**Kick-off: dual feeder bucket for our motor control centre**

Plant electricians who extend a motor control centre need extra feeders without rebuilding the cabinet. We will offer a plug-in bucket: a steel drawer that grips the vertical bus and feeds two three-phase circuits, each through a moulded-case breaker worked from the front. We sell it without breakers; the customer fits them with hand tools. Plan for 2,000 a year.

**Cabinet, already fixed**
- Height: one 305 mm pitch. Width: 364 mm between the guides' lips, 376 mm between their floors.
- Three bus bars 6.35 mm thick, edge on, at 100 mm centres, and a similar earth bar. Bars may stand 2 mm out of place sideways and creep 2 mm vertically with heat.
- The bus barrier has a locating hole for a 14 mm pin.
- The door has a fork for each feeder. Closing, it lifts what lies in it about 9 mm, and hooks it if it rises 5 mm more. The door's right edge seals on the bucket.

**Breaker, already fixed**
- 152.4 x 104.8 x 85.7 mm, screws on 34.9 x 114.3 mm. Its toggle is 8 to 9.5 mm thick, moves 27.7 mm and needs 44 N.

**Targets**
- 600 V, 60 A a feeder, 18 kA fault; contacts rise 65 K at most.
- Bare phases 25.4 mm apart in air and 50.8 mm over surfaces; 25.4 mm to earth. Earth makes first and breaks last.
- At most 8 kg without breakers, and 375 mm deep overall.
- One person plugs it in with both hands: 400 N at most, even with dry contacts.
- Latches reach at least 12 mm past the frame, behind the shelves.
- Up is ON, with at most 100 N by hand. A trip has 13 N to spare for moving the operator.
- No switching on with the door open; no opening it while on.
- Each feeder locks off with one or two padlocks, 6.35 mm shackle.

We are a switchgear maker, strong in sheet metal. Moulding tools may have one side core at most, and assembly is by hand.

---

**What the memo asks of the copper and the hands**

Each feeder carries 60 A. I size its leads for 75 A and each bus contact for 150 A, so breakers that trip at 70 A also fit. The mechanical loads come from four spring contacts that may run dry (friction 0.5), from 100 N on a knob, and from someone who pulls with one latch still shut.

**Fitting two breakers into one pitch**

1. *Breakers upright, side by side.* Stacked upright they need 304.8 mm of the 305 mm pitch, which leaves nothing for the plates. Stacked on their sides they need 209.6 mm, but then the toggles move sideways, and up must be ON. Side by side they take 209.6 mm of a 356 mm frame. Bay centres 161.5 mm apart leave 56.7 mm between the breakers, where the leads come forward.

2. *An open frame.* Bottom plate, top plate and back panel are 2 mm steel, with a post at the right front for the door's foam seal. Closing the 225 mm between the plates' flanges would add 2 x 225 x 166 x 2 mm of steel, 1.2 kg, and use up nearly all the room between an estimated 6.7 kg and the 8 kg limit. The cabinet already closes the sides, and the open ones let heat out.

3. *The breaker as a spacer.* Channels 91 mm deep stand on the back panel. M4 x 100 screws clamp each breaker between these and two end brackets, which also carry the operator. A separate operator frame would duplicate that structure. In an empty bay brackets and operator would hang loose and unearthed, so an 85.7 mm steel tube on one screw of each bracket stands in for the breaker.

**Gripping a bus that moves**

4. *Sprung jaws with a shallow ramp.* Each jaw is 2 mm copper alloy with a stainless spring round it, which keeps pressing when the copper is hot. With its legs bent 3.5 degrees further than they sit, the spring would close the jaw to 3.6 mm and press with 70 N a side on the 6.35 mm bar. That would take a 490 N push with bars out of place, 90 N too much. I bend them 1.5 degrees further, which closes the jaw to 4.4 mm and gives 70 x 1.95 / 2.75 = 50 N. On an 8 degree ramp the dry push is then 2 x 50 x (3 x tan(8° + 26.6°) + 0.5) = 257 N with the bars in line. A jaw that meets its bar askew can take 100 N instead of 69 N, and three make it 3 x 100 + 50 = 350 N. A 20 degree ramp would need about 370 N even in line. The softer spring costs contact pressure, which the 65 K and 18 kA tests must judge. The earth jaw stands 6 mm ahead, so it makes first and is past its ramp before the phases reach the top of theirs, where they push hardest.

5. *Phase jaws float.* A fixed jaw would scrape as the bar creeps. These slide 2.5 mm vertically on moulded rails. Sideways, each throat follows its bar by an estimated 2.5 mm, and the 20 mm mouth gathers a bar 6.8 mm off centre.

6. *Current path.* Two arms of 2 x 16 mm give 64 mm², 2.3 A/mm² at 150 A. The tab has 48 mm², 3.1 A/mm². Two AWG 3 leads of 27 mm² are welded to each tab, at 2.8 A/mm². Cleats keep pulls off the welds. The middle cleat stands aslant, so its leads bow and leave the jaw its float.

7. *A two-piece block of glass-filled polyester (BMC).* Separate pockets, 42 mm wide at 100 mm centres, keep the phases at least 58 mm apart.

**Pulling it, and holding it in**

8. *A handle on each plate.* Each takes 175 N, half the jaws' hardest push. The lower one is bent up 50 degrees, so its legs bend under load. They are 10 mm wide but flare to 16 mm at the root. The worst section is then in the flare, 8 mm from the bend, where the legs are 11.4 mm wide: 175 x 16.1 / 15.2 = about 185 MPa, under the 235 MPa of S235. With the guides' friction, at the full 400 N, it would be 200 x 16.1 / 15.2 = about 212 MPa. Straight 10 mm legs would see 290 MPa at the bend. Jaws with 70 N a side would put 245 N on each handle and about 260 MPa in the flared legs, which bends them.

9. *Quarter-turn latches.* A 3 mm pawl reaches 15 mm past each plate. One latch left shut takes the whole dry pull, 4 x 2 x 50 x 0.5 = 200 N. At the shank's edge that makes 200 x 17 / 24 = 142 MPa. Round the keyed hole I estimate 186 MPa. Whoever finds the bucket stuck will pull harder, so the pawl is S355.

**Knob, door and padlock**

10. *A straight slider, no linkage.* A rotary handle needs a crank and link, whose play eats into the stroke. A bare toggle offers no place for a padlock or flag. The slider moves 33 mm between the window's ends. With the thinnest toggle it still overtravels by 1.6 mm at reset and 1.2 mm at ON. With friction 0.3 and guides 52 mm apart, 44 N on the toggle needs about 63 N near the knob's root and 85 N at its tip. It is bakelite, which insulates the hand from the breaker.

11. *One sprung lever for both door rules.* At rest its toe stops the slider 1.9 mm above OFF. The door's fork lifts the lever 12 degrees and frees it. A cam on the slider then drives it to 20 degrees within 11 mm of travel, behind the fork's hook.

12. *A lug beside the knob.* A shackle through it blocks a cheek on the knob. A disc narrows the eye to one shackle; swung up, it admits more. At ON the knob leaves less than 5 mm of the eye's height, even against its end stop, which is too little for a shackle.

**Making 2,000 a year**

- *Plates, panel, post:* turret punched and bent, then painted. The two plates share nearly all their outline. Threads run in drawn collars, as 2 mm sheet alone holds too few turns.
- *Covers, pawls, earth jaw:* laser cut and bent, with no blanking tool.
- *Supports, brackets, levers, discs, jaws, jaw springs:* stamped, at 4,000 to 8,000 a year each.
- *Guide pin, latch screws, bushes, guide studs, disc rivets:* turned.
- *Bay spacers:* cut from 7 x 1 mm steel tube.
- *Latch and lever springs:* coiled from wire.
- *Slider, stab block, cleats:* compression moulded with draft. Only the slider needs a side core.
- *Barriers, labels, foam:* die cut.
- *Bought:* screws, nuts, washers, weld studs, jaw rivets, clips, bushings, lead wire and end caps. Serrated screw heads cut the paint and bond plates, panel and supports.

**Putting it together**

1. Fit a latch to each plate. Weld the studs to the panel before painting, then rivet in the guide pin.
2. Screw plates and panel together; add post, supports, bushings and the earth jaw with its spring.
3. Rivet the springs to the phase jaws, weld on the leads, close the block and screw it on.
4. Pass the leads forward, cleat them, lash each bay's three together and cap their ends.
5. Hang rear barriers and brackets on the long screws, with a spacer behind each bracket, and tighten only the spacers' screws; the others would pull the brackets askew.
6. Build each operator on the bench. Lay on its paper barrier, hook the cover in at the bottom, swing it up and drive one screw.
7. Add seal and labels, grease the jaws, test interlocks and insulation.

**Check against the memo**

| Target | Verdict |
|---|---|
| 305 mm pitch | met: 282 mm with the latches open |
| Guides 364 / 376 mm | met: 358.7 mm over the post's screw heads, 372 mm over the ears |
| Depth 375 mm | met: 338.5 mm, knob to pin tip |
| 8 kg | met by estimate: 6.7 kg; weigh the first one |
| 60 A a feeder | met by section: leads for 75 A |
| 65 K rise | to be tested; estimate under 50 K at 70 N a side, and 50 N raises the contacts' own resistance by up to 70 / 50 = 1.4 times. If the contacts made all the heat, that would allow 70 K, so their share must be worked out first |
| 18 kA | to be tested |
| Spacings | met at the stab block: 58 mm between phases, and 26 mm through its joint to an earthed screw. Held straight in a breaker's lugs, the stripped ends lie 34.9 - 5.8 = 29.1 mm apart in air; surface paths and the distance to earth there depend on the breaker, to be tested |
| Earth first, last | met: 6 mm ahead |
| Bars 2 mm out, 2 mm creep | creep met: 2.5 mm; sideways to be tested |
| 400 N push | met by calculation, to be tested: 257 N dry with the bars in line, and 3 x 100 + 50 = 350 N with three jaws that meet their bars askew. That leaves 50 N to slide about 10.7 kg, breakers included, along the guides: enough up to a friction of 50 / 105 = 0.48 |
| Latch reach 12 mm | met: 15 mm |
| Knob 100 N | about 85 N at the knob's tip by calculation; to be tested |
| Trip, 13 N | to be tested; the toe presses with about 4 N |
| Door interlocks | met by geometry: with the door open the slider stops 1.9 mm above OFF; toward ON the paddle rises 43 x (sin 15° - sin 7°) = 6 mm more, and the hook needs 5 mm; test with the door |
| Padlocks | met: 7.5 mm hole, or a 19 x 11 mm eye for two |
| Breakers fitted with hand tools | met by layout: the cover's and brackets' screws are slotted and face the front |
| Locating hole | met: 14 mm pin |
| Door seal | to be tested with the door, which should squeeze the 3 mm foam by 1 mm |

**Weak spots that stay open**

- Pushing a dry bucket in by the lower handle alone, 257 N with the bars in line, gives about 270 MPa and bends it. Both handles must be used.
- In a fault I expect up to 800 N on a lead at the bushings, hence the lashing. The cleat caps have only 3.9 mm of BMC over each groove, so the fault test must watch them.
- An operator is surely earthed only while its brackets are clamped, by a breaker or by the spacers of an empty bay. Whoever takes a breaker out again must put the spacers back. The data labels must state this and the rule on both handles; their wording isn't in the model yet.
- Both bays' leads are live as soon as the bucket is plugged in, so the stripped ends in an empty bay are a hazard. Both breakers must be fitted first. Each end also leaves our works in a closed 600 V cap, shrunk 10 mm onto the lead's insulation and cut off only to fit its breaker.
- Nothing ties the latches to the knobs; only the locked door covers them, and its defeater screw lets someone draw a bucket that is ON. Before release, either the slider must block a latch at ON, or the buyer must say whether the door is enough; we have no answer yet.

design.py (build123d, millimetres) builds the pieces and their assembly, and ends with product, the parts list, where each made piece names the folder of its shop programs. Its other words: bodies: what moves as one, the first standing still; joins: how the copies of a body hold; joints: a tree, each at 0 in the pose drawn; after: joints that move first; holds_by: the pair that keeps a setting, or hand, or load; stops: copies that meet at the end of a range; followers: pushed along until they touch; springs: their two ends; cables: drawn only; order: each copy with the way it comes from, and how far; show: about six seconds of the product at work; stands: false if it is held, hung or bolted down; mounted: what a wall, door or bench holds; part_of: the larger machine; yearly: how many are made in a year; spec: the ratings, loads, sizes and flows of such a product; tools: tool points with their payload; harnesses: wires and cables with their ends, holds and runs, cut to length. Part 1 of 3:

FILE: design.py
"""Plug-in dual feeder bucket for a motor control centre, 12 inch, with both breaker bays empty."""

from math import atan, cos, radians, sin, tan

from build123d import *


# ---------------------------------------------------------------- frame
WIDTH, DEPTH, HEIGHT = 356, 166, 282  # DEPTH: the plates' front edge to the back panel
FRAME_T, LIGHT_T, BEND_R = 2, 1.5, 1.6
BEND_ZONE = FRAME_T + BEND_R
RELIEF, CORNER_R, KNIFE_R = 2, 1, 0.5  # beside a bend; corners of cut steel; corners of die-cut sheet
DRAFT, SHUT_DRAFT, MOULD_R, ROOT_R = 1, 5, 1, 0.5
M3, M4, M5, M6 = 3, 4, 5, 6
CLEAR = {M3: 3.2, M4: 4.5, M5: 5.5}
PITCH = {M4: 0.7, M5: 0.8}
PAN_HEADS = {M4: (8, 2.4, 1.2), M5: (9.5, 3, 1.2), M6: (12, 3.6, 1.6)}  # ISO 1580: across, high, slot
THREAD_RELIEF, THREAD_ROOT = 1.5, 3.8
WASHERS = {M4: (9, 4.3, 0.8), M5: (10, 5.3, 1)}  # ISO 7089: across, bore, thick
WASHER_T, EDGE_BREAK, LEAD_IN = WASHERS[M4][2], 0.2, 0.5
HEX_HEAD, HEX_WASHER, HEX_SLOT = (8, 4), (10, 1), (1.2, 1.5)  # M5 washer head: each across, high
LOCK_NUTS = {M4: ((7, 3.2), (6.6, 5)), M5: ((8, 4.7), (7.5, 6.2))}  # ISO 10511, ISO 7040: hexagon and crown, each across, high
RIVET_HEAD = (5.2, 1.8)  # DIN 660, 3 mm
SUNK_HEAD, SUNK_SLOT = (9.3, 2.7), (1.2, 1.2)  # ISO 2009, M5: each across, high
WELD_FLANGES = {M4: (5.5, 1), M5: (6.5, 1)}  # ISO 13918 PT: across, high
CONICAL_WASHER = (11, 5.3, 1.2)  # DIN 6796, M5, pressed flat
WAVE_WASHER = (9, 4.3, 0.5)  # DIN 137, M4, drawn flat
TOOTHED_WASHER, WASHER_TEETH, TOOTH_GAP = (8, 4.3, 0.5), 8, 1  # DIN 6797 A, M4, pressed flat
TAPPED_H = {M4: 1.6, M5: 2}  # collars drawn out of the sheet, which lengthen its threads to 0.9 and 0.8 diameters

FLANGE_H = 28.5
REAR_TAB_X, REAR_TAB_Z, REAR_TAB_CHAMFER = 157, 5.5, 6
CORNER_SCREW = (164.5, 15)  # x, z
POST_SCREW, SPARE_HOLE = (11, 20.5), 4.2  # y, z; the flange that carries no post has a plain hole there
EAR_Y, EAR_Z, EAR_W, EAR_OUT, EAR_WINDOW_Z = 146.5, 19, 13, 8, 22.5
TONGUE_X, TONGUE_W, TONGUE_L, TONGUE_ROOT_R, TONGUE_TIP_R = -155, 10, 26, 2, 4
HANDLE_X, HANDLE_W, HANDLE_L, HANDLE_BAR, HANDLE_R = -21, 104, 34, 10, 2
HANDLE_BEND_Y, HANDLE_NOTCH_Y, HANDLE_OPEN_Y, HANDLE_ANGLE = 12, 14.5, 17.5, 50
HANDLE_ROOT_W, HANDLE_ROOT_R = 16, 3  # each leg at the bend and behind it
HANDLE_FLARE, HANDLE_FLARE_R = (1.5, 10), 10  # it spreads to that width between these distances from the bend
FRONT_CORNER_R, FLANGE_CORNER_R = 10, 3
PLATE_SLOT, PLATE_SLOT_Y, PLATE_SLOTS_X = (12, 5), 12, (-119, -85.5, 43.5, 77)
PLATE_HOLES = ((95, 27, 11), (-67.5, 27, 11), (152.5, 43.5, 9.5), (-153, 121, 9.5))  # x, y, d
SLIT_Y, SLIT_W, SLITS_X = 36, 4, ((10, 26), (34.5, 86))
DIMPLE_AT, DIMPLE_D, DIMPLE_H = (19, 60), 12, 3

PANEL_GAP, PANEL_FLANGE = 6, 25
PANEL_FEET = {"bottom": ((-133, -88), (45, 133)), "top": ((-133, -88), (88, 133))}
PANEL_HOLES = (  # x, z, d
    (-36.5, 228, 4.5), (-37.5, 124, 3.5), (1.5, 124, 3.5), (162.5, 39, 3.5), (-89, 54, 3.5), (-81, 54, 3.5),
    (-89, 66.5, 3.5), (-128, 54, 3.5), (-128, 66.5, 3.5), (-167, 123, 4.5), (-167, 226, 4.5))
PANEL_FLANGE_HOLES, PANEL_FLANGE_HOLE_D = ((14, 44), (14, 238)), 4.5  # y, z on the rearward flanges
PANEL_FLANGE_SLOT_AT, PANEL_FLANGE_SLOT = (18, 167), (12, 4)
BOSS_AT, BOSS_D, BOSS_H, BOSS_HOLE = (-60, 65), 23, 2.5, 8.2
PIN_SET = (10.5, 4.5)  # the guide pin's riveted end on the boss: across, high
PIN_D, PIN_L, PIN_SPIGOT, PIN_POINT = 14, 102, 8, (5, 12)  # the point: across its tip, long
BUSHINGS = ((-22.5, 255), (-17.5, 207.5))  # x, z: for the left bay, for the right bay
BUSHING_HOLE, BUSHING_BORE, BUSHING_D, BUSHING_RIM, BUSHING_L = 32, 26, 39, 3, 7
BUSHING_RIM_R, BUSHING_MOUTH_R = 2, 2.5
BUSHING_PLAY, BUSHING_GRIP, BUSHING_BARB, BUSHING_NOSE = 0.1, 2.3, 0.6, 0.8

POST_FRONT_Y, POST_DEEP, POST_FACE = -12.5, 34.5, 16.5
POST_NOTCH, POST_NOTCHES_Z = (12.5, 37), (56.5, 205.5)
POST_SINK, POST_HOLE = 9, 6.4  # its screws are countersunk, as they lie in the guide ears' track
GASKET_W, GASKET_L, GASKET_T = 12, 278.5, 3  # free; the cabinet's door is to squeeze it by a third

FILM_T = 0.2
DATA_LABEL, DATA_LABELS_AT = (66, 53), ((-87, 120.5), (97, 120.5))
LISTING_LABEL, LISTING_LABEL_AT = (63, 33), (7, 80)
TEST_LABEL, TEST_LABEL_AT = (38, 22), (7, 108)

# ---------------------------------------------------------------- latches
LATCH_X, LATCH_Y, LATCH_Z = -157, 10, 12  # the axis, on the tab's front face
LATCH_TAB_W, LATCH_TAB_HOLE = 15, 8.3
LATCH_SHANK, LATCH_SPIGOT = 8, 6  # the step between them is the pawl's seat, a full ring
STEADY_Y, STEADY_W, STEADY_HOLE = 47.5, 10, 4.1  # a second tab behind the pawl carries the screw's pilot
LATCH_PILOT = (THREAD_ROOT, 5)
LATCH_DROP = LATCH_Z - FRAME_T  # the pawl's lower edge bears this far from the axis, open and shut
LATCH_SLOT_Y, LATCH_SLOT_REACH = (28, 42), 30
PAWL_T, PAWL_BACK, PAWL_REACH, PAWL_TAIL, PAWL_TOP = 3, 25, 27, 13, 6
PAWL_KNEE, PAWL_RAMP, PAWL_BEND_R = 15, 10, 6  # the tip is bent back from there, so that it rides on behind the shelf
LATCH_FLATS, LATCH_FLATS_L, LATCH_THREAD_L, PAWL_PLAY = 5, 2.7, 9, 0.2
LATCH_TURN, UPPER_LATCH_POSE = 90, 18
LATCH_SPRING_D, LATCH_SPRING_WIRE, LATCH_SPRING_COILS = 10.2, 0.9, 6
LATCH_SPRING_L, LATCH_SPRING_FREE = PAWL_BACK - FRAME_T, 37

# ---------------------------------------------------------------- breaker bays
# Each bay feeds a 60 A circuit; the data labels allow breakers that trip at up to 70 A, within the 75 A of the leads.
# Seat for a three-pole moulded-case breaker in the F frame, 152.4 x 104.8 x 85.7, screws on 34.9 x 114.3
BAYS_X, BAY_Z = (-88, 73.5), 171
BREAKER_H, BREAKER_D = 152.4, 85.7
POLE_PITCH, SCREW_ROWS = 34.9, 114.3
LUG_SCREW_IN = 4  # the lugs' screws lie so far inside the rows of mounting screws
ROWS_Z = (BAY_Z - SCREW_ROWS / 2, BAY_Z + SCREW_ROWS / 2)
SUPPORT_W, SUPPORT_D, SUPPORT_H, SUPPORT_SCREWS = 80, 91, 27, 56
SUPPORT_HOLE_Y, SUPPORT_HOLE_D = 54, 5.5  # two spare holes in the web
REAR_BARRIER, REAR_BARRIER_RISE, REAR_BARRIER_T = (100, 156), 6.5, 0.8
REAR_BARRIER_HOLE = 3.9  # catches on the long screws' threads
RETAINER_D, RETAINER_T = 8, 0.3  # keeps each long screw captive in its bracket
BAY_SPACER = (7, 5, BREAKER_D)  # stands in for the breaker in an empty bay: across, bore, long
SEAT_Y = DEPTH - SUPPORT_D - REAR_BARRIER_T
BRACKET_Y = SEAT_Y - BREAKER_D - RETAINER_T - FRAME_T  # the front face of the brackets' feet
LONG_SCREW_L = 100
FRAME_SCREW_L = 8

# ---------------------------------------------------------------- operators
# Sizes from the middle of the knob at OFF, on the cover's face.
COVER_Y, KNOB_Z = -39, 141
ON_TRAVEL, RESET_TRAVEL = 26, 7  # to the window's ends, which lie beyond both ends of the breaker's stroke
COVER_W, COVER_TOP, COVER_STEP, COVER_BOTTOM, COVER_SETBACK = 52, 113, 89, -53, 13
COVER_SCREW_Z, COVER_SCREW_TURNS = 106, (-55, 50)
COVER_FOOT, HOOK_Y, HOOK_W, HOOK_Z, HOOK_PLAY = 7, 10, 20, -60, 0.7
HOOK_SWING = 14  # the cover is hooked in leaning forward, clear of a breaker's handle, and swung up over it
WING_X, WING_Z, WING_ROOT_R = 36.5, (-27.5, 81.5), 1.5
WING_FLANGE, WING_BEND_R, SPRING_LUG_TOP = 12, 0.8, -11
WING_LIP, WING_LIP_TOP = 5, 50  # the lip backs the lever when the locked door is pulled
GUIDE_SLOT_W, GUIDE_SLOT_Z = 5, (45.5, 83.5)
COVER_HOLES = ((-22, 80, 3), (-22, 70.5, 3), (18.5, 70, 7.5), (0, -27.5, 7))  # x, z, d
FLAG_WINDOW, FLAG_WINDOW_Z = (18, 8), -43
KNOB_SECTIONS = (  # from the cover's face, wide, from and to in z
    (0, 23, (-9, 12.5)), (8, 20.5, (-8.5, 10)), (17, 19, (-8, 8.5)), (32, 17.5, (-7.5, 7.5)))
KNOB_ROOT_Z, KNOB_R = KNOB_SECTIONS[0][2], 1.5
WINDOW_W, WINDOW_Z = 28, (KNOB_ROOT_Z[0] - RESET_TRAVEL, KNOB_ROOT_Z[1] + ON_TRAVEL)

LUG_X = -WINDOW_W / 2 - LIGHT_T  # its outer face
LUG_Z, LUG_REACH, LUG_NOSE_Z, LUG_SHOULDER = (-12, 35.5), 27.5, (0, 25.5), 17
LUG_EYE, LUG_EYE_AT, LUG_TOP_R, LUG_CHIN_R = (19, 11), (-14.5, 18.5), 8, 5  # at ON the knob leaves 3.3 of the eye, too little for a shackle
DISC_PIVOT = (-15, 27.5)  # y, z
DISC_D, DISC_DROP, DISC_SWING, DISC_RIVET_HEAD = 29.5, 10, 180, (6.5, 1.2)
DISC_BORE, DISC_GAP = 4.2, 0.7  # the wave washer works in this gap
DISC_SHOULDER = (M4, DISC_GAP + LIGHT_T)
DISC_HOLES = ((-4, 7.5), (5.5, 3.5))  # y from the middle, d: the larger takes a 6.35 shackle
DISC_PIP_AT, DISC_PIP_D, DISC_PIP_H = (2, -18.5), 3, 1

SLIDER_PLAY = 0.2
SLIDER_Y = LIGHT_T + SLIDER_PLAY  # the runners' faces
SLIDER_W, SLIDER_Z, SLIDER_WALL = 31.5, (-43.5, 60.5), 2.5
RUNNER_W, RUNNER_H, RUNNER_X = 1.6, 0.3, 14.6
SLIDER_FACE = SLIDER_Y + RUNNER_H
SLIDER_BACK = SLIDER_FACE + SLIDER_WALL
SKIRT_W, SKIRT_D = 26, 15.5
# The F frame's handle is taken as 8 to 9.5 thick. Its tip stands 50.3 (reset), 52.8 (OFF), 67.3 (tripped) and 78 (ON) above the breaker's
# lower end; toward its root, where the lips drive it, it moves from 52.1 to 74.2. With the thinnest handle the slider has 3.4 of
# overtravel at reset and 5 at ON, and still 1.6 and 1.2 if the lips had to follow the tip's whole stroke.
POCKET_Z, POCKET_LIP = (3, 13.5), 1.5  # the two lips that drive the breaker's handle, and their land
POCKET_RELIEF, POCKET_RELIEF_D = (2, 4), 13.5  # behind the lips, for the handle's lean at reset and at ON
PEG_D, PEG_Z, PEG_H = 4.6, 55, 3.5
CHEEK_X, CHEEK_Z, CHEEK_OUT = (-12.7, -8), (-8.5, 12), 25  # on the knob: it passes the disc's rivet and meets the padlock's shackle
CATCH_X, CATCH_TOP, CATCH_D = 18, -26.5, 5  # the step that meets the resting lever's toe 1.9 above OFF
CAM_TOP = -34.5  # from the catch to here a ramp drives the toe out: the door is locked 11 above OFF, before a breaker closes
FLAG_W, OFF_FLAG_Z, ON_FLAG_Z = 27, (26, 52), (-41.5, -22)

PIVOT = (20, 8.5)  # x, z
STUD = (-20, 1.5)
GUIDES = ((-20, 53.5), (20, 53.5))  # x, z: hold the slider's upper end, on studs welded behind the cover
COLLAR_D, COLLAR_L = 8, SLIDER_BACK + SLIDER_PLAY - LIGHT_T
BUSH_FLANGE, WELD_RECESS, WELD_STUD_L = (12, 1.2), (6, 1.5), 12
LEVER_Y, LEVER_T = LIGHT_T + COLLAR_L + BUSH_FLANGE[1], FRAME_T
JOURNAL_D, JOURNAL_L, LEVER_BORE, PIVOT_HOLE = 6.3, LEVER_T + 0.25, 6.5, 4.2
STUD_HOLE, STUD_HEAD, STUD_SET = 3.1, (12, 1.5), (4.2, 0.6)
PIVOT_SCREW_L, PIVOT_SCREW_TURNS = 16, (0, 90)
# The door's catch is a fork. Its lower prong lifts the paddle by LEVER_LIFT, which frees the slider. Toward ON the slider's cam
# drives the paddle on to LEVER_LOCK, 5 to 6 higher, in front of the barb on the upper prong: the door is held until the knob is
# back at OFF. The catch and its defeater screw belong to the door
LEVER_TILT, LEVER_LIFT, LEVER_LOCK, LEVER_STOP = 5, 12, 20, 22
HUB_R, NECK_Z, NECK_R, NECK_RISE = 6.5, -3.5, 2, 45
UPPER_ARM_X, UPPER_ARM_TOP, ARM_R = (12, 23), 37, 4
PADDLE_Z, PADDLE_STEP_X, PADDLE_STEP, PADDLE_REACH, PADDLE_END_R = (-7, 5.5), 28.5, 9, 48, 10
LEVER_PIP_AT, LEVER_PIP_D, LEVER_PIP_H = (17.5, 22), 3, 0.5
TOE, TOE_R, HOOK_ARM_W, HEEL_H = (-3.2, -32.5), 1, 7.5, 5  # TOE: x, z of its nose's centre
SPRING_EYE_AT, SPRING_ANCHOR, SPRING_EYE_D = (19, 0), (8.5, -14), 2.5  # x, z on the lever; y, z on the wing's flange
LEVER_SPRING_D, LEVER_SPRING_WIRE, LEVER_SPRING_COILS = 5, 0.5, 13.25
LEVER_SPRING_L, LEVER_SPRING_FREE = 20.4, 15  # 3 to 7 N: the toe drags on the slider with 4 N at most, where a trip has 13 N

UPPER_BARRIER, UPPER_BARRIER_NOTCH, UPPER_BARRIER_TOP, PAPER_T, PAPER_NOTCH_R = (99, 45), (53, 22), 7.5, 0.5, 2
BRACKET_W, BRACKET_END = 50, 7.5
BRACKET_STEP, BRACKET_R, DRIVER_NOTCH = 8.5, 2, 12
BRACKET_LIP_Y, BRACKET_LIP_Z, BRACKET_LIP_R = -37, 84, 6
UPPER_BRACKET_FACE = COVER_Y + COVER_SETBACK + LIGHT_T + PAPER_T - BRACKET_Y

# ---------------------------------------------------------------- stab block and earth stab
# Three vertical bus bars 6.35 thick, edge on, at 100 centres, and an earth bar like them at EARTH_X
STAB_PITCH, STAB_Z, BUS_T = 100, 132, 6.35
STAB_T, STAB_R, STAB_ROOT, STAB_NECK, STAB_LEAN = 2, 3, 22, 16, 19
STAB_GAP, STAB_SHOULDER, STAB_THROAT = 5, 9, 44
STAB_RAMP, STAB_RAMP_ANGLE = 12, 8  # the bar spreads the jaw on this shallow stretch
STAB_FLARE, STAB_FLARE_ANGLE = 11, 35  # the mouth, 20 wide with the spring on, gathers a bar that is 6.8 off its middle
STAB_TAB, STAB_FLOAT, STAB_LIFT = (24, 24), 2.5, 0.5
# Across its bar a stab slides 0.5 and rocks 2.5 degrees on its rails: its throat follows the bar by 2.5 to each side, and its mouth strays 3.5 at most.
STAB_SWAY, STAB_ROCK_ROOM = 0.7, 0.8  # the room beside its tab, and over it
BACKUP_T, BACKUP_R, BACKUP_W, BACKUP_LEAN = 1.5, 6, 16, 22  # the steel spring round each stab
BACKUP_BEARS, BACKUP_TIP, BACKUP_TIP_ANGLE = 36, 5, 10  # how high it bears on the arm, and its turned-out tip
BACKUP_PRELOAD = 1.5  # degrees that its legs are bent further than they sit: each jaw then presses on the bar with 50 N
BASE_STANDOFF, BLOCK_WALL, BASE_RIM = 12, 4, (3, 2)
RAIL, RAIL_PITCH, RAIL_H = (3, 20), 10, 2.5  # each stab slides on two rails, with its rivet's head between them
BASE_SPINE, LOBE_W, LOBE_TIP, LOBE_Y, LOBE_R = 36, 66, 48, (-30, 48), 6
RIB_T, RIB_L, RIB_PITCH = 3, 236, 11
SLEEVE_D, SLEEVE_BORE, SLEEVE_H, FOOT_D = 19, 12, 16, 14  # each screw, at 3 N m, clamps sleeve and foot face to face
SPIGOT, SPIGOT_PITCH, SPIGOT_PLAY = (5, 2), 66, 0.25  # between the sleeves and the middle pocket
CAP_WEB, CAP_H, POCKET_W, KEEPER, VENT_H = 24, 22, 42, (3, 6), 1.5
CAP_RIB_H = 12  # carries the pull of drawing the stabs to the screws
HOOD_Y, HOOD_H, HOOD_WALL = 43, 16, 3  # covers the tab and the leads' welds
STAB_FLOOR, STAB_GRIP = RAIL_H + BACKUP_T, STAB_T + BACKUP_T
POCKET_L = STAB_ROOT + STAB_FLOAT + 2 * tan(radians(DRAFT)) * (STAB_FLOOR + STAB_SHOULDER)
NOTCH_W, NOTCH_H = STAB_TAB[0] + 2 * (STAB_SWAY + MOULD_R), STAB_FLOOR + STAB_T + STAB_ROCK_ROOM
KEEPER_H = STAB_FLOOR + STAB_T + STAB_LIFT
BASE_FACE = BASE_STANDOFF + BLOCK_WALL
BLOCK_SCREW_L, BLOCK_HOLE, SCREW_SEAT = 30, 6.5, 6
EARTH_X, EARTH_Z, EARTH_SCREWS_Z = 45, 25, (53, 66)
EARTH_KNEE_Z, EARTH_TOP, EARTH_AHEAD = 42, 74, 6  # it stands ahead of the phases, so it makes first and breaks last
EARTH_STANDOFF = BASE_FACE + STAB_FLOOR + EARTH_AHEAD
EARTH_SCREW_L = 8

# ---------------------------------------------------------------- line leads
LEAD, LEAD_AMPS, LEAD_CORE = "AWG3 600 V black", 75, 5.8
STRIPPED_L = 14
END_CAP = (11, 10, 2)  # closed, over each stripped end: across, its lap on the insulation, beyond the tip
WELD_PITCH, WELD_LAP = 11, 14  # the bare strands are pressed 7 wide: 98 mm2 of weld for 27 mm2 of lead
CLEATS_X, CLEAT_Z = (-60, 60), (BUSHINGS[0][1] + BUSHINGS[1][1]) / 2  # they grip the outer phases' leads level with the bushings
CLEAT_W, CLEAT_T, CLEAT_H, CLEAT_SCREWS, CLEAT_SCREW_L = 14, 8, 24, 70, 40
CLEAT_SEATS = BUSHINGS[0][1] - BUSHINGS[1][1]
CLEAT_BORE, CLEAT_FOOT_D, CLEAT_RIB_L = 8.2, 12, 20  # the bore squeezes a lead's insulation by 0.2
# The middle phase's cleat stands to one side, aslant, so that its leads bow on their way up and leave the stab its float.
MIDDLE_CLEAT_X, MIDDLE_CLEAT_TURN, MIDDLE_CLEAT_H, MIDDLE_CLEAT_SEATS = 21, 60, 19, 12
CLEAT_STUDS, CLEAT_STUD_L, CLEAT_RECESS = 34, 35, (7.5, 1.5)  # the recess in each foot clears its stud's weld
LINE_LUG_OUT, LINE_LUG_DEPTH = 26, 30  # the floors of the breaker's line lugs, from its seat and from its top

# ---------------------------------------------------------------- sketch helpers
FORWARD, REARWARD = (0, -1, 0), (0, 1, 0)


def front(y):
    """Sketch plane (x, z) at depth y, facing the front."""
    return Plane.XZ.offset(-y)


def side(x):
    """Sketch plane (y, z) at x, facing right."""
    return Plane.YZ.offset(x)


def level(z):
    return Plane.XY.offset(z)


def patch(u, v, radius=0):
    """A rectangle over the spans u and v."""
    with BuildSketch() as sketch:
        with Locations((sum(u) / 2, sum(v) / 2)):
            Rectangle(abs(u[1] - u[0]), abs(v[1] - v[0]))
        if radius:
            fillet(sketch.vertices(), radius)
    return sketch.sketch


def rounds(places, d):
    with BuildSketch() as sketch:
        with Locations(places):
            Circle(d / 2)
    return sketch.sketch


def about(middle, width):
    return (middle - width / 2, middle + width / 2)


def outline(*corners):
    """A polygon through (u, v) or (u, v, corner radius)."""
    with BuildSketch() as sketch:
        Polygon(*[c[:2] for c in corners], align=None)
        for u, v, radius in (c for c in corners if len(c) == 3):
            fillet(sketch.vertices().sort_by_distance((u, v, 0))[0], radius)
    return sketch.sketch


def bent(path, thickness, radius=BEND_R):
    """The section of a sheet that is bent along the middle line path, with that inner radius."""
    points = [Vector(p) for p in path]
    ways = [(b - a).normalized() for a, b in zip(points, points[1:])]
    faces = {1: [], -1: []}
    for point, before, after in zip(points, ways[:1] + ways, ways + ways[-1:]):
        mitre = Vector(0, 0, 1).cross(before + after) * (thickness / 2 / (1 + before.dot(after)))
        turn = before.cross(after).Z
        for hand, corners in faces.items():
            corner = point + mitre * hand
            rounded = (radius if turn * hand > 0 else radius + thickness,) if abs(turn) > 1e-6 else ()
            corners.append((corner.X, corner.Y, *rounded))
    return outline(*faces[-1], *reversed(faces[1]))


def emboss(plane, top_d, height):
    """A round emboss with 45 degree walls that stands on plane."""
    with BuildPart() as cone:
        with Locations(plane):
            Cone(top_d / 2 + height, top_d / 2, height, align=(Align.CENTER, Align.CENTER, Align.MIN))
    return cone.part


def turned(*steps):
    """A round piece about z from steps (diameter, from, to)."""
    with BuildPart() as piece:
        with BuildSketch(Plane.XZ):
            for d, low, high in steps:
                add(patch((0, d / 2), (low, high)))
        revolve(axis=Axis.Z)
    return piece.part


def ring(outer, bore, length):
    with BuildPart() as tube:
        with BuildSketch():
            Circle(outer / 2)
            Circle(bore / 2, mode=Mode.SUBTRACT)
        extrude(amount=length)
    return tube.part


def tapped_collar(d, place, way):
    """Gives the part in hand a thread d through the frame's sheet and through a collar that stands on the face at place."""
    face = Plane(place, z_dir=way)
    add(face * turned((d + FRAME_T, 0, TAPPED_H[d])))
    add(face * turned((d, -FRAME_T, TAPPED_H[d])), mode=Mode.SUBTRACT)


def drafted(plane, profile, depth, angle=DRAFT):
    """A moulded prism that narrows away from plane; a negative depth lies behind it."""
    with BuildPart() as prism:
        extrude(profile, abs(depth), dir=(0, 0, 1), taper=angle)
        if depth < 0:
            mirror(about=Plane.XY, mode=Mode.REPLACE)
    return plane * prism.part


# ---------------------------------------------------------------- frame
def end_plate(handle_angle, post_side):
    """The pressing that serves as bottom and top. Origin: middle of the front edge, outer face."""
    half, mid = WIDTH / 2, FRAME_T / 2
    flat = half - BEND_ZONE
    notch = about(HANDLE_X, HANDLE_W + 2 * RELIEF)
    opening, roots = about(HANDLE_X, HANDLE_W - 2 * HANDLE_BAR), about(HANDLE_X, HANDLE_W - 2 * HANDLE_ROOT_W)
    tongue = about(TONGUE_X, TONGUE_W)
    slope = Vector(-cos(radians(handle_angle)), sin(radians(handle_angle)))
    knee = Vector(HANDLE_BEND_Y, mid)
    with BuildPart() as plate:
        with BuildSketch():
            add(outline((-flat, 0), (tongue[0], 0, TONGUE_ROOT_R), (tongue[0], -TONGUE_L, TONGUE_TIP_R),
                        (tongue[1], -TONGUE_L, TONGUE_TIP_R), (tongue[1], 0, TONGUE_ROOT_R),
                        (notch[0], 0, FRONT_CORNER_R), (notch[0], HANDLE_NOTCH_Y), (notch[1], HANDLE_NOTCH_Y),
                        (notch[1], 0, FRONT_CORNER_R), (flat, 0), (flat, DEPTH), (-flat, DEPTH)))
            with Locations([(x, PLATE_SLOT_Y) for x in PLATE_SLOTS_X]):
                SlotOverall(*PLATE_SLOT, rotation=90, mode=Mode.SUBTRACT)
            for x, y, d in PLATE_HOLES:
                with Locations((x, y)):
                    Circle(d / 2, mode=Mode.SUBTRACT)
            for span in SLITS_X:
                add(patch(span, about(SLIT_Y, SLIT_W)), mode=Mode.SUBTRACT)
            add(patch(roots, (0, HANDLE_OPEN_Y), HANDLE_ROOT_R), mode=Mode.SUBTRACT)
            add(rounds([(x, HANDLE_NOTCH_Y) for x in about(HANDLE_X, HANDLE_W + RELIEF)], RELIEF), mode=Mode.SUBTRACT)
            add(patch(about(LATCH_X, 2 * LATCH_DROP), (LATCH_Y - BEND_ZONE, STEADY_Y + FRAME_T + BEND_ZONE)), mode=Mode.SUBTRACT)
            add(patch((LATCH_X, LATCH_X + LATCH_SLOT_REACH), LATCH_SLOT_Y), mode=Mode.SUBTRACT)
        extrude(amount=FRAME_T)

        # side flanges, each with its rear screw tab and guide ear
        for s in (-1, 1):
            wall = s * (half - mid)
            extrude(front(0) * bent([(s * (flat - 1), mid), (wall, mid), (wall, FLANGE_H)], FRAME_T), DEPTH - REAR_TAB_Z, dir=REARWARD)
            extrude(level(REAR_TAB_Z) * bent([(wall, DEPTH - 2 * BEND_ZONE), (wall, DEPTH - mid), (s * REAR_TAB_X, DEPTH - mid)], FRAME_T),
                    FLANGE_H - REAR_TAB_Z)
            chamfer(plate.edges().filter_by(Axis.Y).sort_by_distance((s * REAR_TAB_X, DEPTH - mid, FLANGE_H))[0], REAR_TAB_CHAMFER)
            fillet(plate.edges().filter_by(Axis.X).sort_by_distance((wall, 0, FLANGE_H))[0], FLANGE_CORNER_R)
            extrude(patch((s * flat, s * half), about(EAR_Y, EAR_W + 2 * RELIEF)), EAR_WINDOW_Z, mode=Mode.SUBTRACT)
            extrude(front(EAR_Y) * bent([(wall, FLANGE_H), (wall, EAR_Z), (s * (half + EAR_OUT), EAR_Z)], FRAME_T), EAR_W / 2, both=True)
            tapped_collar(M5, (s * CORNER_SCREW[0], DEPTH - FRAME_T, CORNER_SCREW[1]), FORWARD)
        tapped_collar(M5, (post_side * (half - FRAME_T), *POST_SCREW), (-post_side, 0, 0))
        extrude(side(-post_side * half) * rounds([POST_SCREW], SPARE_HOLE), post_side * FRAME_T, mode=Mode.SUBTRACT)

        # the latch's two tabs, bent up from the ends of its window
        for y, root, width, hole in ((LATCH_Y, -BEND_ZONE, LATCH_TAB_W, LATCH_TAB_HOLE), (STEADY_Y, FRAME_T + BEND_ZONE, STEADY_W, STEADY_HOLE)):
            extrude(side(LATCH_X) * bent([(y + root, mid), (y + mid, mid), (y + mid, LATCH_Z)], FRAME_T), width / 2, both=True)
            for d, mode in ((width, Mode.ADD), (hole, Mode.SUBTRACT)):
                extrude(front(y + FRAME_T) * rounds([(LATCH_X, LATCH_Z)], d), FRAME_T, mode=mode)

        # pull handle: the legs' roots through the bend, then the flared legs and the bar
        near, far = HANDLE_FLARE
        for x in about(HANDLE_X, HANDLE_W - HANDLE_ROOT_W):
            extrude(side(x) * bent([(HANDLE_OPEN_Y, mid), knee, knee + slope * near], FRAME_T), HANDLE_ROOT_W / 2, both=True)
        with BuildSketch(Plane((0, HANDLE_BEND_Y, mid)).rotated((-handle_angle, 0, 0))):
            (left, right), grip = about(HANDLE_X, HANDLE_W), HANDLE_BAR - HANDLE_L
            add(outline((left, -near), (left, -HANDLE_L, HANDLE_R), (right, -HANDLE_L, HANDLE_R), (right, -near),
                        (roots[1], -near), (opening[1], -far, HANDLE_FLARE_R), (opening[1], grip, CORNER_R),
                        (opening[0], grip, CORNER_R), (opening[0], -far, HANDLE_FLARE_R), (roots[0], -near)))
        extrude(amount=mid, both=True)
    return plate.part


def make_bottom_plate():
    return end_plate(HANDLE_ANGLE, post_side=1)


def make_top_plate():
    with BuildPart() as plate:
        add(end_plate(0, post_side=-1))
        add(emboss(Plane((*DIMPLE_AT, FRAME_T)), DIMPLE_D, DIMPLE_H))
        add(emboss(Plane((*DIMPLE_AT, 0)), DIMPLE_D, DIMPLE_H), mode=Mode.SUBTRACT)
    return plate.part


CORNER_SCREWS = [(s * CORNER_SCREW[0], z) for z in (CORNER_SCREW[1], HEIGHT - CORNER_SCREW[1]) for s in (-1, 1)]
SUPPORTS = [(x, z) for x in BAYS_X for z in ROWS_Z]
SUPPORT_SCREWS_AT = [(x + s * SUPPORT_SCREWS / 2, z) for x, z in SUPPORTS for s in (-1, 1)]
LONG_SCREWS_AT = [(x + s * POLE_PITCH / 2, z) for x, z in SUPPORTS for s in (-1, 1)]
BLOCK_SCREWS_X = (-STAB_PITCH / 2, STAB_PITCH / 2)
CLEAT_SCREWS_AT = [(x, z) for x in CLEATS_X for z in about(CLEAT_Z, CLEAT_SCREWS)]
PANEL_THREADS = [*[(x, STAB_Z) for x in BLOCK_SCREWS_X], *[(EARTH_X, z) for z in EARTH_SCREWS_Z], *CLEAT_SCREWS_AT]


def make_back_panel():
    """Origin: on the front face, in the middle, level with the feet."""
    wall, mid = (WIDTH - FRAME_T) / 2, FRAME_T / 2
    with BuildPart() as panel:
        extrude(level(PANEL_GAP) * bent([(-wall, PANEL_FLANGE), (-wall, mid), (wall, mid), (wall, PANEL_FLANGE)], FRAME_T),
                HEIGHT - 2 * PANEL_GAP)
        with BuildSketch(front(FRAME_T)):
            for span in PANEL_FEET["bottom"]:
                add(patch(span, (0, PANEL_GAP)))
            for span in PANEL_FEET["top"]:
                add(patch(span, (HEIGHT - PANEL_GAP, HEIGHT)))
        extrude(amount=FRAME_T)
        add(emboss(front(0).shift_origin((BOSS_AT[0], 0, BOSS_AT[1])), BOSS_D, BOSS_H))
        add(emboss(front(FRAME_T).shift_origin((BOSS_AT[0], FRAME_T, BOSS_AT[1])), BOSS_D, BOSS_H), mode=Mode.SUBTRACT)
        with BuildSketch(front(FRAME_T)):
            for x, z, d in (*PANEL_HOLES, (*BOSS_AT, BOSS_HOLE)):
                with Locations((x, z)):
                    Circle(d / 2)
            with Locations(*BUSHINGS):
                Circle(BUSHING_HOLE / 2)
            with Locations(CORNER_SCREWS + SUPPORT_SCREWS_AT):
                Circle(CLEAR[M5] / 2)
        extrude(amount=FRAME_T + BOSS_H, mode=Mode.SUBTRACT)
        for x, z in PANEL_THREADS:
            tapped_collar(M5, (x, 0, z), FORWARD)
        with BuildSketch(side(0)):
            with Locations(*PANEL_FLANGE_HOLES):
                Circle(PANEL_FLANGE_HOLE_D / 2)
            with Locations(PANEL_FLANGE_SLOT_AT):
                SlotOverall(*PANEL_FLANGE_SLOT, rotation=90)
        extrude(amount=WIDTH / 2, both=True, mode=Mode.SUBTRACT)
    return panel.part


def guide_pin(end_d, end_h):
    """Origin: its shoulder, in the hollow of the panel's boss."""
    with BuildPart() as pin:
        add(turned((end_d, -FRAME_T - end_h, -FRAME_T), (PIN_SPIGOT, -FRAME_T, 0)))
        chamfer(pin.faces().sort_by(Axis.Z)[0].edges(), LEAD_IN)
        revolve(Plane.XZ * outline((0, 0), (PIN_D / 2, 0), (PIN_D / 2, PIN_L - PIN_POINT[1]), (PIN_POINT[0] / 2, PIN_L), (0, PIN_L)), Axis.Z)
    return pin.part


def make_guide_pin():
    """Enters the cabinet's bus barrier ahead of the stabs and centres them on the bars; as riveted."""
    return guide_pin(*PIN_SET)


def make_post():
    """Origin: the outer corner at its foot."""
    mid = FRAME_T / 2
    with BuildPart() as post:
        extrude(bent([(-POST_FACE, mid), (-mid, mid), (-mid, POST_DEEP)], FRAME_T), HEIGHT)
        with BuildSketch(side(0)):  # notches for the door's catches
            for z in POST_NOTCHES_Z:
                add(patch((0, POST_NOTCH[0]), about(z, POST_NOTCH[1])))
        extrude(amount=-BEND_ZONE, mode=Mode.SUBTRACT)
        with Locations([side(0) * Pos(POST_SCREW[0] - POST_FRONT_Y, z) for z in (POST_SCREW[1], HEIGHT - POST_SCREW[1])]):
            CounterSinkHole(POST_HOLE / 2, POST_SINK / 2, FRAME_T, counter_sink_angle=90)
    return post.part


def flat_cut(size, thickness):
    """A die-cut rectangle, lying on z = 0."""
    with BuildPart() as cut:
        with BuildSketch():
            RectangleRounded(*size, KNIFE_R)
        extrude(amount=thickness)
    return cut.part


def make_door_gasket():
    return flat_cut((GASKET_W, GASKET_L), GASKET_T)


def make_data_label():
    return flat_cut(DATA_LABEL, FILM_T)


def make_listing_label():
    return flat_cut(LISTING_LABEL, FILM_T)


def make_test_label():
    return flat_cut(TEST_LABEL, FILM_T)


# ---------------------------------------------------------------- latches
def make_latch_pawl():
    """Origin: on the screw's axis, front face."""
    mid = PAWL_T / 2
    path = [(-PAWL_TAIL, mid), (PAWL_KNEE, mid), (PAWL_REACH, mid + (PAWL_REACH - PAWL_KNEE) * tan(radians(PAWL_RAMP)))]
    with BuildPart() as pawl:
        extrude(level(-LATCH_DROP) * bent(path, PAWL_T, PAWL_BEND_R), LATCH_DROP + PAWL_TOP)
        ends = pawl.faces().sort_by(Axis.X)
        fillet((ends[0].edges() + ends[-1].edges()).filter_by(Axis.Z, reverse=True), CORNER_R)
        with BuildSketch(front(PAWL_T)):  # keyed on the screw's flats
            Circle((LATCH_SPIGOT + PAWL_PLAY) / 2)
            Rectangle(LATCH_SHANK, LATCH_FLATS + PAWL_PLAY, mode=Mode.INTERSECT)
        extrude(amount=PAWL_T, mode=Mode.SUBTRACT)
    return pawl.part


LATCH_THREAD = (-PAWL_BACK - LATCH_FLATS_L, -PAWL_BACK - LATCH_FLATS_L - LATCH_THREAD_L)


def make_latch_screw():
    """A quarter-turn stud: slotted head, plain shank, spigot with two flats for the pawl, M5 thread, pilot. Origin: under the head."""
    across, high, slot = PAN_HEADS[M6]
    shoulder, tip = LATCH_THREAD
    with BuildPart() as screw:
        add(turned((M5, tip, shoulder - THREAD_RELIEF), (THREAD_ROOT, shoulder - THREAD_RELIEF, shoulder),
                   (LATCH_SPIGOT, shoulder, -PAWL_BACK), (LATCH_SHANK, -PAWL_BACK, 0), (across, 0, high)))
        fillet(screw.faces().sort_by(Axis.Z)[-1].edges(), high / 2)
        chamfer(screw.faces().sort_by(Axis.Z)[0].edges(), LEAD_IN)
        add(turned((LATCH_PILOT[0], tip - LATCH_PILOT[1], tip)))
        chamfer(screw.faces().sort_by(Axis.Z)[0].edges(), LEAD_IN)
        with Locations((0, 0, high)):
            Box(slot, across, high, mode=Mode.SUBTRACT)
        for s in (-1, 1):
            extrude(level(shoulder) * patch(about(0, LATCH_SPIGOT), (s * LATCH_FLATS / 2, s * LATCH_SPIGOT)), LATCH_FLATS_L, mode=Mode.SUBTRACT)
    return screw.part


def make_latch_spring():
    """Draws the screw's head onto the tab, whose friction keeps the latch as it is set. The coils as a tube"""
    return ring(LATCH_SPRING_D, LATCH_SPRING_D - 2 * LATCH_SPRING_WIRE, LATCH_SPRING_L)


# ---------------------------------------------------------------- breaker bays
def make_breaker_support():
    """A channel, open upward, tapped for the long screws in front and for the panel's screws behind. Origin: the front face's middle."""
    mid, top = FRAME_T / 2, SUPPORT_H / 2
    with BuildPart() as support:
        extrude(side(0) * bent([(mid, top), (mid, mid - top), (SUPPORT_D - mid, mid - top), (SUPPORT_D - mid, top)], FRAME_T),
                SUPPORT_W / 2, both=True)
        for y, inward, pitch, d in ((FRAME_T, REARWARD, POLE_PITCH, M4), (SUPPORT_D - FRAME_T, FORWARD, SUPPORT_SCREWS, M5)):
            for x in about(0, pitch):
                tapped_collar(d, (x, y, 0), inward)
        extrude(level(-top) * rounds([(x, SUPPORT_HOLE_Y) for x in about(0, SUPPORT_SCREWS)], SUPPORT_HOLE_D), FRAME_T, mode=Mode.SUBTRACT)
    return support.part


def make_rear_barrier():
    """Origin: the middle of the breaker's seat."""
    with BuildPart() as barrier:
        with BuildSketch():
            with Locations((0, REAR_BARRIER_RISE)):
                RectangleRounded(*REAR_BARRIER, KNIFE_R)
            with GridLocations(POLE_PITCH, SCREW_ROWS, 2, 2):
                Circle(REAR_BARRIER_HOLE / 2, mode=Mode.SUBTRACT)
        extrude(amount=REAR_BARRIER_T)
    return barrier.part


def make_bay_spacer():
    """Clamps a bracket, and so earths it, until a breaker takes its place."""
    return ring(*BAY_SPACER)


def foot_openings(inward):
    """In a bracket's foot: holes for the long screws, and a notch that lets the screwdriver at the breaker's middle lug."""
    with BuildSketch() as openings:
        with GridLocations(POLE_PITCH, 0, 2, 1):
            Circle(CLEAR[M4] / 2)
        SlotCenterPoint((0, inward * BRACKET_END), (0, inward * LUG_SCREW_IN), DRIVER_NOTCH)
    return front(FRAME_T) * openings.sketch


def make_upper_bracket():
    """A foot on the long screws, stepped forward to a tapped flange for the cover. Origin: between the screws, on the foot's front face."""
    mid, face = FRAME_T / 2, UPPER_BRACKET_FACE
    screw = KNOB_Z + COVER_SCREW_Z - ROWS_Z[1]
    path = [(mid, -BRACKET_END), (mid, BRACKET_STEP), (face + mid, BRACKET_STEP), (face + mid, screw + UPPER_BARRIER_TOP)]
    with BuildPart() as bracket:
        extrude(side(0) * bent(path, FRAME_T), BRACKET_W / 2, both=True)
        corners = bracket.edges().filter_by(Axis.Y).group_by(Axis.Z)
        fillet(corners[0] + corners[-1], BRACKET_R)
        extrude(foot_openings(-1), FRAME_T, mode=Mode.SUBTRACT)
        tapped_collar(M5, (0, face + FRAME_T, screw), REARWARD)
    return bracket.part


def make_lower_bracket():
    """Origin: between the long screws, on the foot's front face."""
    mid = FRAME_T / 2
    lip = BRACKET_LIP_Z - ROWS_Z[0]
    with BuildPart() as bracket:
        extrude(side(0) * bent([(mid, BRACKET_END), (mid, lip + mid), (BRACKET_LIP_Y - BRACKET_Y, lip + mid)], FRAME_T, BRACKET_LIP_R),
                BRACKET_W / 2, both=True)
        extrude(foot_openings(1), FRAME_T, mode=Mode.SUBTRACT)
        with BuildSketch(level(lip)):  # slot for the cover's hook
            with Locations((0, COVER_Y + HOOK_Y - BRACKET_Y)):
                Rectangle(HOOK_W + HOOK_PLAY, LIGHT_T + HOOK_PLAY)
        extrude(amount=FRAME_T, mode=Mode.SUBTRACT)
    return bracket.part


def make_upper_barrier():
    """Origin: the screw hole."""
    bottom = UPPER_BARRIER_TOP - UPPER_BARRIER[1]
    with BuildPart() as barrier:
        with BuildSketch():
            add(patch(about(0, UPPER_BARRIER[0]), (bottom, UPPER_BARRIER_TOP), KNIFE_R))
            add(patch(about(0, UPPER_BARRIER_NOTCH[0]), about(bottom, 2 * UPPER_BARRIER_NOTCH[1]), PAPER_NOTCH_R), mode=Mode.SUBTRACT)
            Circle(CLEAR[M5] / 2, mode=Mode.SUBTRACT)
        extrude(amount=PAPER_T)
    return barrier.part


# ---------------------------------------------------------------- operators
def make_operator_cover():
    half, mid, zone = COVER_W / 2, LIGHT_T / 2, LIGHT_T + BEND_R
    low, high = WING_Z
    wing_root = half + 2 * WING_ROOT_R
    lug_root = LUG_X - BEND_R - mid
    with BuildPart() as cover:
        # face, stepped back to the screw flange at the top and turned under at the bottom
        extrude(side(0) * bent([(COVER_FOOT, COVER_BOTTOM + mid), (mid, COVER_BOTTOM + mid), (mid, COVER_STEP - mid),
                                (COVER_SETBACK + mid, COVER_STEP - mid), (COVER_SETBACK + mid, COVER_TOP)], LIGHT_T), half, both=True)
        extrude(side(0) * bent([(COVER_FOOT, COVER_BOTTOM + mid), (HOOK_Y, COVER_BOTTOM + mid), (HOOK_Y, HOOK_Z)], LIGHT_T),
                HOOK_W / 2, both=True)

        # wing over the lever, whose flange is cut back to a lip for it; the lower end anchors the spring and stops the lever's heel
        extrude(front(LIGHT_T) * outline((half, low - zone), (half, low, WING_ROOT_R), (wing_root, low),
                                         (wing_root, high), (half, high, WING_ROOT_R), (half, high + zone), (0, 0)), LIGHT_T)
        extrude(level(low) * bent([(wing_root, mid), (WING_X - mid, mid), (WING_X - mid, WING_FLANGE)], LIGHT_T, WING_BEND_R), high - low)
        with BuildSketch(side(WING_X)):
            add(patch((WING_LIP, 2 * WING_FLANGE), (SPRING_LUG_TOP, WING_LIP_TOP), CORNER_R))
            with Locations(SPRING_ANCHOR):
                Circle(SPRING_EYE_D / 2)
        extrude(amount=-LIGHT_T, mode=Mode.SUBTRACT)

        with BuildSketch(front(0)):
            add(patch((lug_root, WINDOW_W / 2), WINDOW_Z, CORNER_R))
            add(patch(about(0, GUIDE_SLOT_W), GUIDE_SLOT_Z))
            with Locations((0, FLAG_WINDOW_Z)):
                Rectangle(*FLAG_WINDOW)
            for x, z, d in (*COVER_HOLES, (*PIVOT, PIVOT_HOLE), (*STUD, STUD_HOLE), (0, COVER_SCREW_Z, CLEAR[M5])):
                with Locations((x, z)):
                    Circle(d / 2)
        extrude(amount=-(COVER_SETBACK + LIGHT_T), mode=Mode.SUBTRACT)

        # padlock lug, bent forward out of the window
        extrude(level(LUG_Z[0]) * bent([(lug_root, mid), (LUG_X + mid, mid), (LUG_X + mid, -zone)], LIGHT_T), LUG_Z[1] - LUG_Z[0])
        with BuildSketch(side(LUG_X)):
            add(outline((-zone, LUG_Z[0]), (-zone, LUG_Z[1]), (-LUG_SHOULDER, LUG_Z[1], LUG_TOP_R),
                        (-LUG_REACH, LUG_NOSE_Z[1], LUG_TOP_R), (-LUG_REACH, LUG_NOSE_Z[0], LUG_CHIN_R)))
            with Locations(LUG_EYE_AT):
                SlotOverall(*LUG_EYE, mode=Mode.SUBTRACT)
            with Locations(DISC_PIVOT):
                Circle(CLEAR[M3] / 2, mode=Mode.SUBTRACT)
        extrude(amount=LIGHT_T)
    return cover.part


def swung(point, lift):
    """Where a point (x, z) of the interlock lever lies from the pivot at that lift."""
    return Vector(point).rotate(Axis.Z, lift - LEVER_TILT)


def on_lever(point, lift):
    """The point of the lever that lies at (x, z) from the pivot at that lift."""
    return tuple(Vector(point).rotate(Axis.Z, LEVER_TILT - lift))[:2]


CAM_X = PIVOT[0] + swung(TOE, LEVER_LOCK).X - TOE_R


def pocket_reliefs():
    """The rooms behind the pocket's lips, which a side core forms through the skirt's right wall."""
    lip, end = [SLIDER_BACK + SKIRT_D - depth for depth in (POCKET_LIP, POCKET_RELIEF_D)]
    with BuildPart() as reliefs:
        for s, edge, relief in zip((-1, 1), POCKET_Z, POCKET_RELIEF):
            corners = ((lip, edge - s * SLIDER_WALL), (lip, edge), (end, edge + s * relief), (end, edge - s * SLIDER_WALL))
            add(drafted(side(SKIRT_W / 2), outline(*[(*corner, ROOT_R) for corner in corners[::s]]), SLIDER_WALL + ROOT_R - SKIRT_W))
    return reliefs.part

def make_slider():
    """Moulded along y, parted at the back of its plate."""
    wall, lean = SLIDER_WALL, tan(radians(DRAFT))
    half, (low, high) = SLIDER_W / 2, SLIDER_Z
    room = about(0, SKIRT_W - 2 * wall)
    below, above = POCKET_Z[0] - POCKET_RELIEF[0] - wall, POCKET_Z[1] + POCKET_RELIEF[1] + wall
    root, flare, waist, tip = KNOB_SECTIONS
    spread = lean * SLIDER_FACE
    foot = (-SLIDER_FACE, root[1] + 2 * spread, (KNOB_ROOT_Z[0] - spread, KNOB_ROOT_Z[1] + spread))
    face, back = front(SLIDER_FACE), front(SLIDER_BACK)
    with BuildPart() as slider:
        # plate, runners, skirt, and the catch and cam for the interlock lever
        cam = ((CAM_X, low), (CAM_X, CAM_TOP), (CATCH_X, CATCH_TOP))
        plate = ((-half, low), *cam, (half, CATCH_TOP), (half, high), (-half, high))
        add(drafted(back, outline(*[(*corner, ROOT_R) for corner in plate]), wall))
        for x in (-RUNNER_X, RUNNER_X):
            add(drafted(face, patch(about(x, RUNNER_W), (low + MOULD_R, high - MOULD_R), ROOT_R), RUNNER_H, SHUT_DRAFT))
        add(drafted(back, patch(about(0, SKIRT_W), SLIDER_Z, KNOB_R), -SKIRT_D))
        add(drafted(back, outline(*[(*corner, ROOT_R) for corner in ((room[1], low), *cam, (room[1], CATCH_TOP))]), -CATCH_D))

        # knob, which flares in a curve to its root, with its cheek, and guide peg
        for sections in ((foot, root), (root, flare, waist), (waist, tip)):
            loft([front(-out) * patch(about(0, w), span, KNOB_R) for out, w, span in sections])
        fillet(slider.faces().sort_by(Axis.Y)[0].edges(), MOULD_R)
        add(drafted(face, patch(CHEEK_X, CHEEK_Z, MOULD_R), SLIDER_FACE + CHEEK_OUT))
        add(drafted(face, rounds([(0, PEG_Z)], PEG_D), PEG_H))

        # three rooms behind: the middle one takes the breaker's handle
        for span in ((low + wall, below), POCKET_Z, (above, high - wall)):
            add(drafted(front(SLIDER_BACK + SKIRT_D), patch(room, span, KNOB_R), SKIRT_D), mode=Mode.SUBTRACT)
            fillet(slider.faces().filter_by(Axis.Y).sort_by_distance((0, SLIDER_BACK, sum(span) / 2))[0].edges(), ROOT_R)
        add(pocket_reliefs(), mode=Mode.SUBTRACT)

        # the knob is hollow below and above the middle room's lower wall
        mouth, floor = (-SLIDER_BACK, *root[1:]), (tip[0] - wall, *tip[1:])
        for s, start, sections in ((-1, below - MOULD_R, (mouth, waist, floor)), (1, POCKET_Z[0] + MOULD_R, (mouth, flare))):
            loft([front(-out) * patch(about(0, w - 2 * wall), (start + s * lean * (out + SLIDER_BACK), span[s > 0] - s * wall), ROOT_R)
                  for out, w, span in sections], ruled=True, mode=Mode.SUBTRACT)
    return slider.part


def make_off_flag():
    return flat_cut((FLAG_W, OFF_FLAG_Z[1] - OFF_FLAG_Z[0]), FILM_T)


def make_on_flag():
    return flat_cut((FLAG_W, ON_FLAG_Z[1] - ON_FLAG_Z[0]), FILM_T)


def shoulder_rivet(end, shoulder, head):
    """Staked through the cover's sheet; each size is (across, long). Origin: where its shoulder bears on the sheet."""
    with BuildPart() as rivet:
        add(turned((end[0], -LIGHT_T - end[1], -LIGHT_T), (M3, -LIGHT_T, 0), (shoulder[0], 0, shoulder[1]),
                   (head[0], shoulder[1], shoulder[1] + head[1])))
        chamfer(rivet.faces().sort_by(Axis.Z)[0].edges(), EDGE_BREAK)
        chamfer(rivet.edges().filter_by(GeomType.CIRCLE).group_by(SortBy.RADIUS)[-1].sort_by(Axis.Z)[0], EDGE_BREAK)
    return rivet.part


def make_guide_stud():
    """Its head keeps the slider's left edge against the cover; as staked."""
    return shoulder_rivet(STUD_SET, (COLLAR_D, COLLAR_L), STUD_HEAD)


def make_disc_rivet():
    """The padlock disc turns on its shoulder; as staked."""
    return shoulder_rivet(STUD_SET, DISC_SHOULDER, DISC_RIVET_HEAD)


def make_pivot_bush():
    """Its flange keeps the slider's right edge against the cover, and the lever clear of the slider's plate."""
    seat = COLLAR_L + BUSH_FLANGE[1]
    with BuildPart() as bush:
        add(turned((COLLAR_D, 0, COLLAR_L), (BUSH_FLANGE[0], COLLAR_L, seat), (JOURNAL_D, seat, seat + JOURNAL_L)))
        ends = bush.faces().sort_by(Axis.Z)
        chamfer(ends[0].edges() + ends[-1].edges(), EDGE_BREAK)
        Hole(PIVOT_HOLE / 2)
    return bush.part


def make_guide_bush():
    """Its flange keeps the slider's upper end from tipping off the cover. The recess clears the stud's weld."""
    with BuildPart() as bush:
        add(turned((COLLAR_D, 0, COLLAR_L), (BUSH_FLANGE[0], COLLAR_L, COLLAR_L + BUSH_FLANGE[1])))
        chamfer(bush.faces().sort_by(Axis.Z)[0].edges(), EDGE_BREAK)
        Hole(PIVOT_HOLE / 2)
        add(turned((WELD_RECESS[0], 0, WELD_RECESS[1])), mode=Mode.SUBTRACT)
    return bush.part
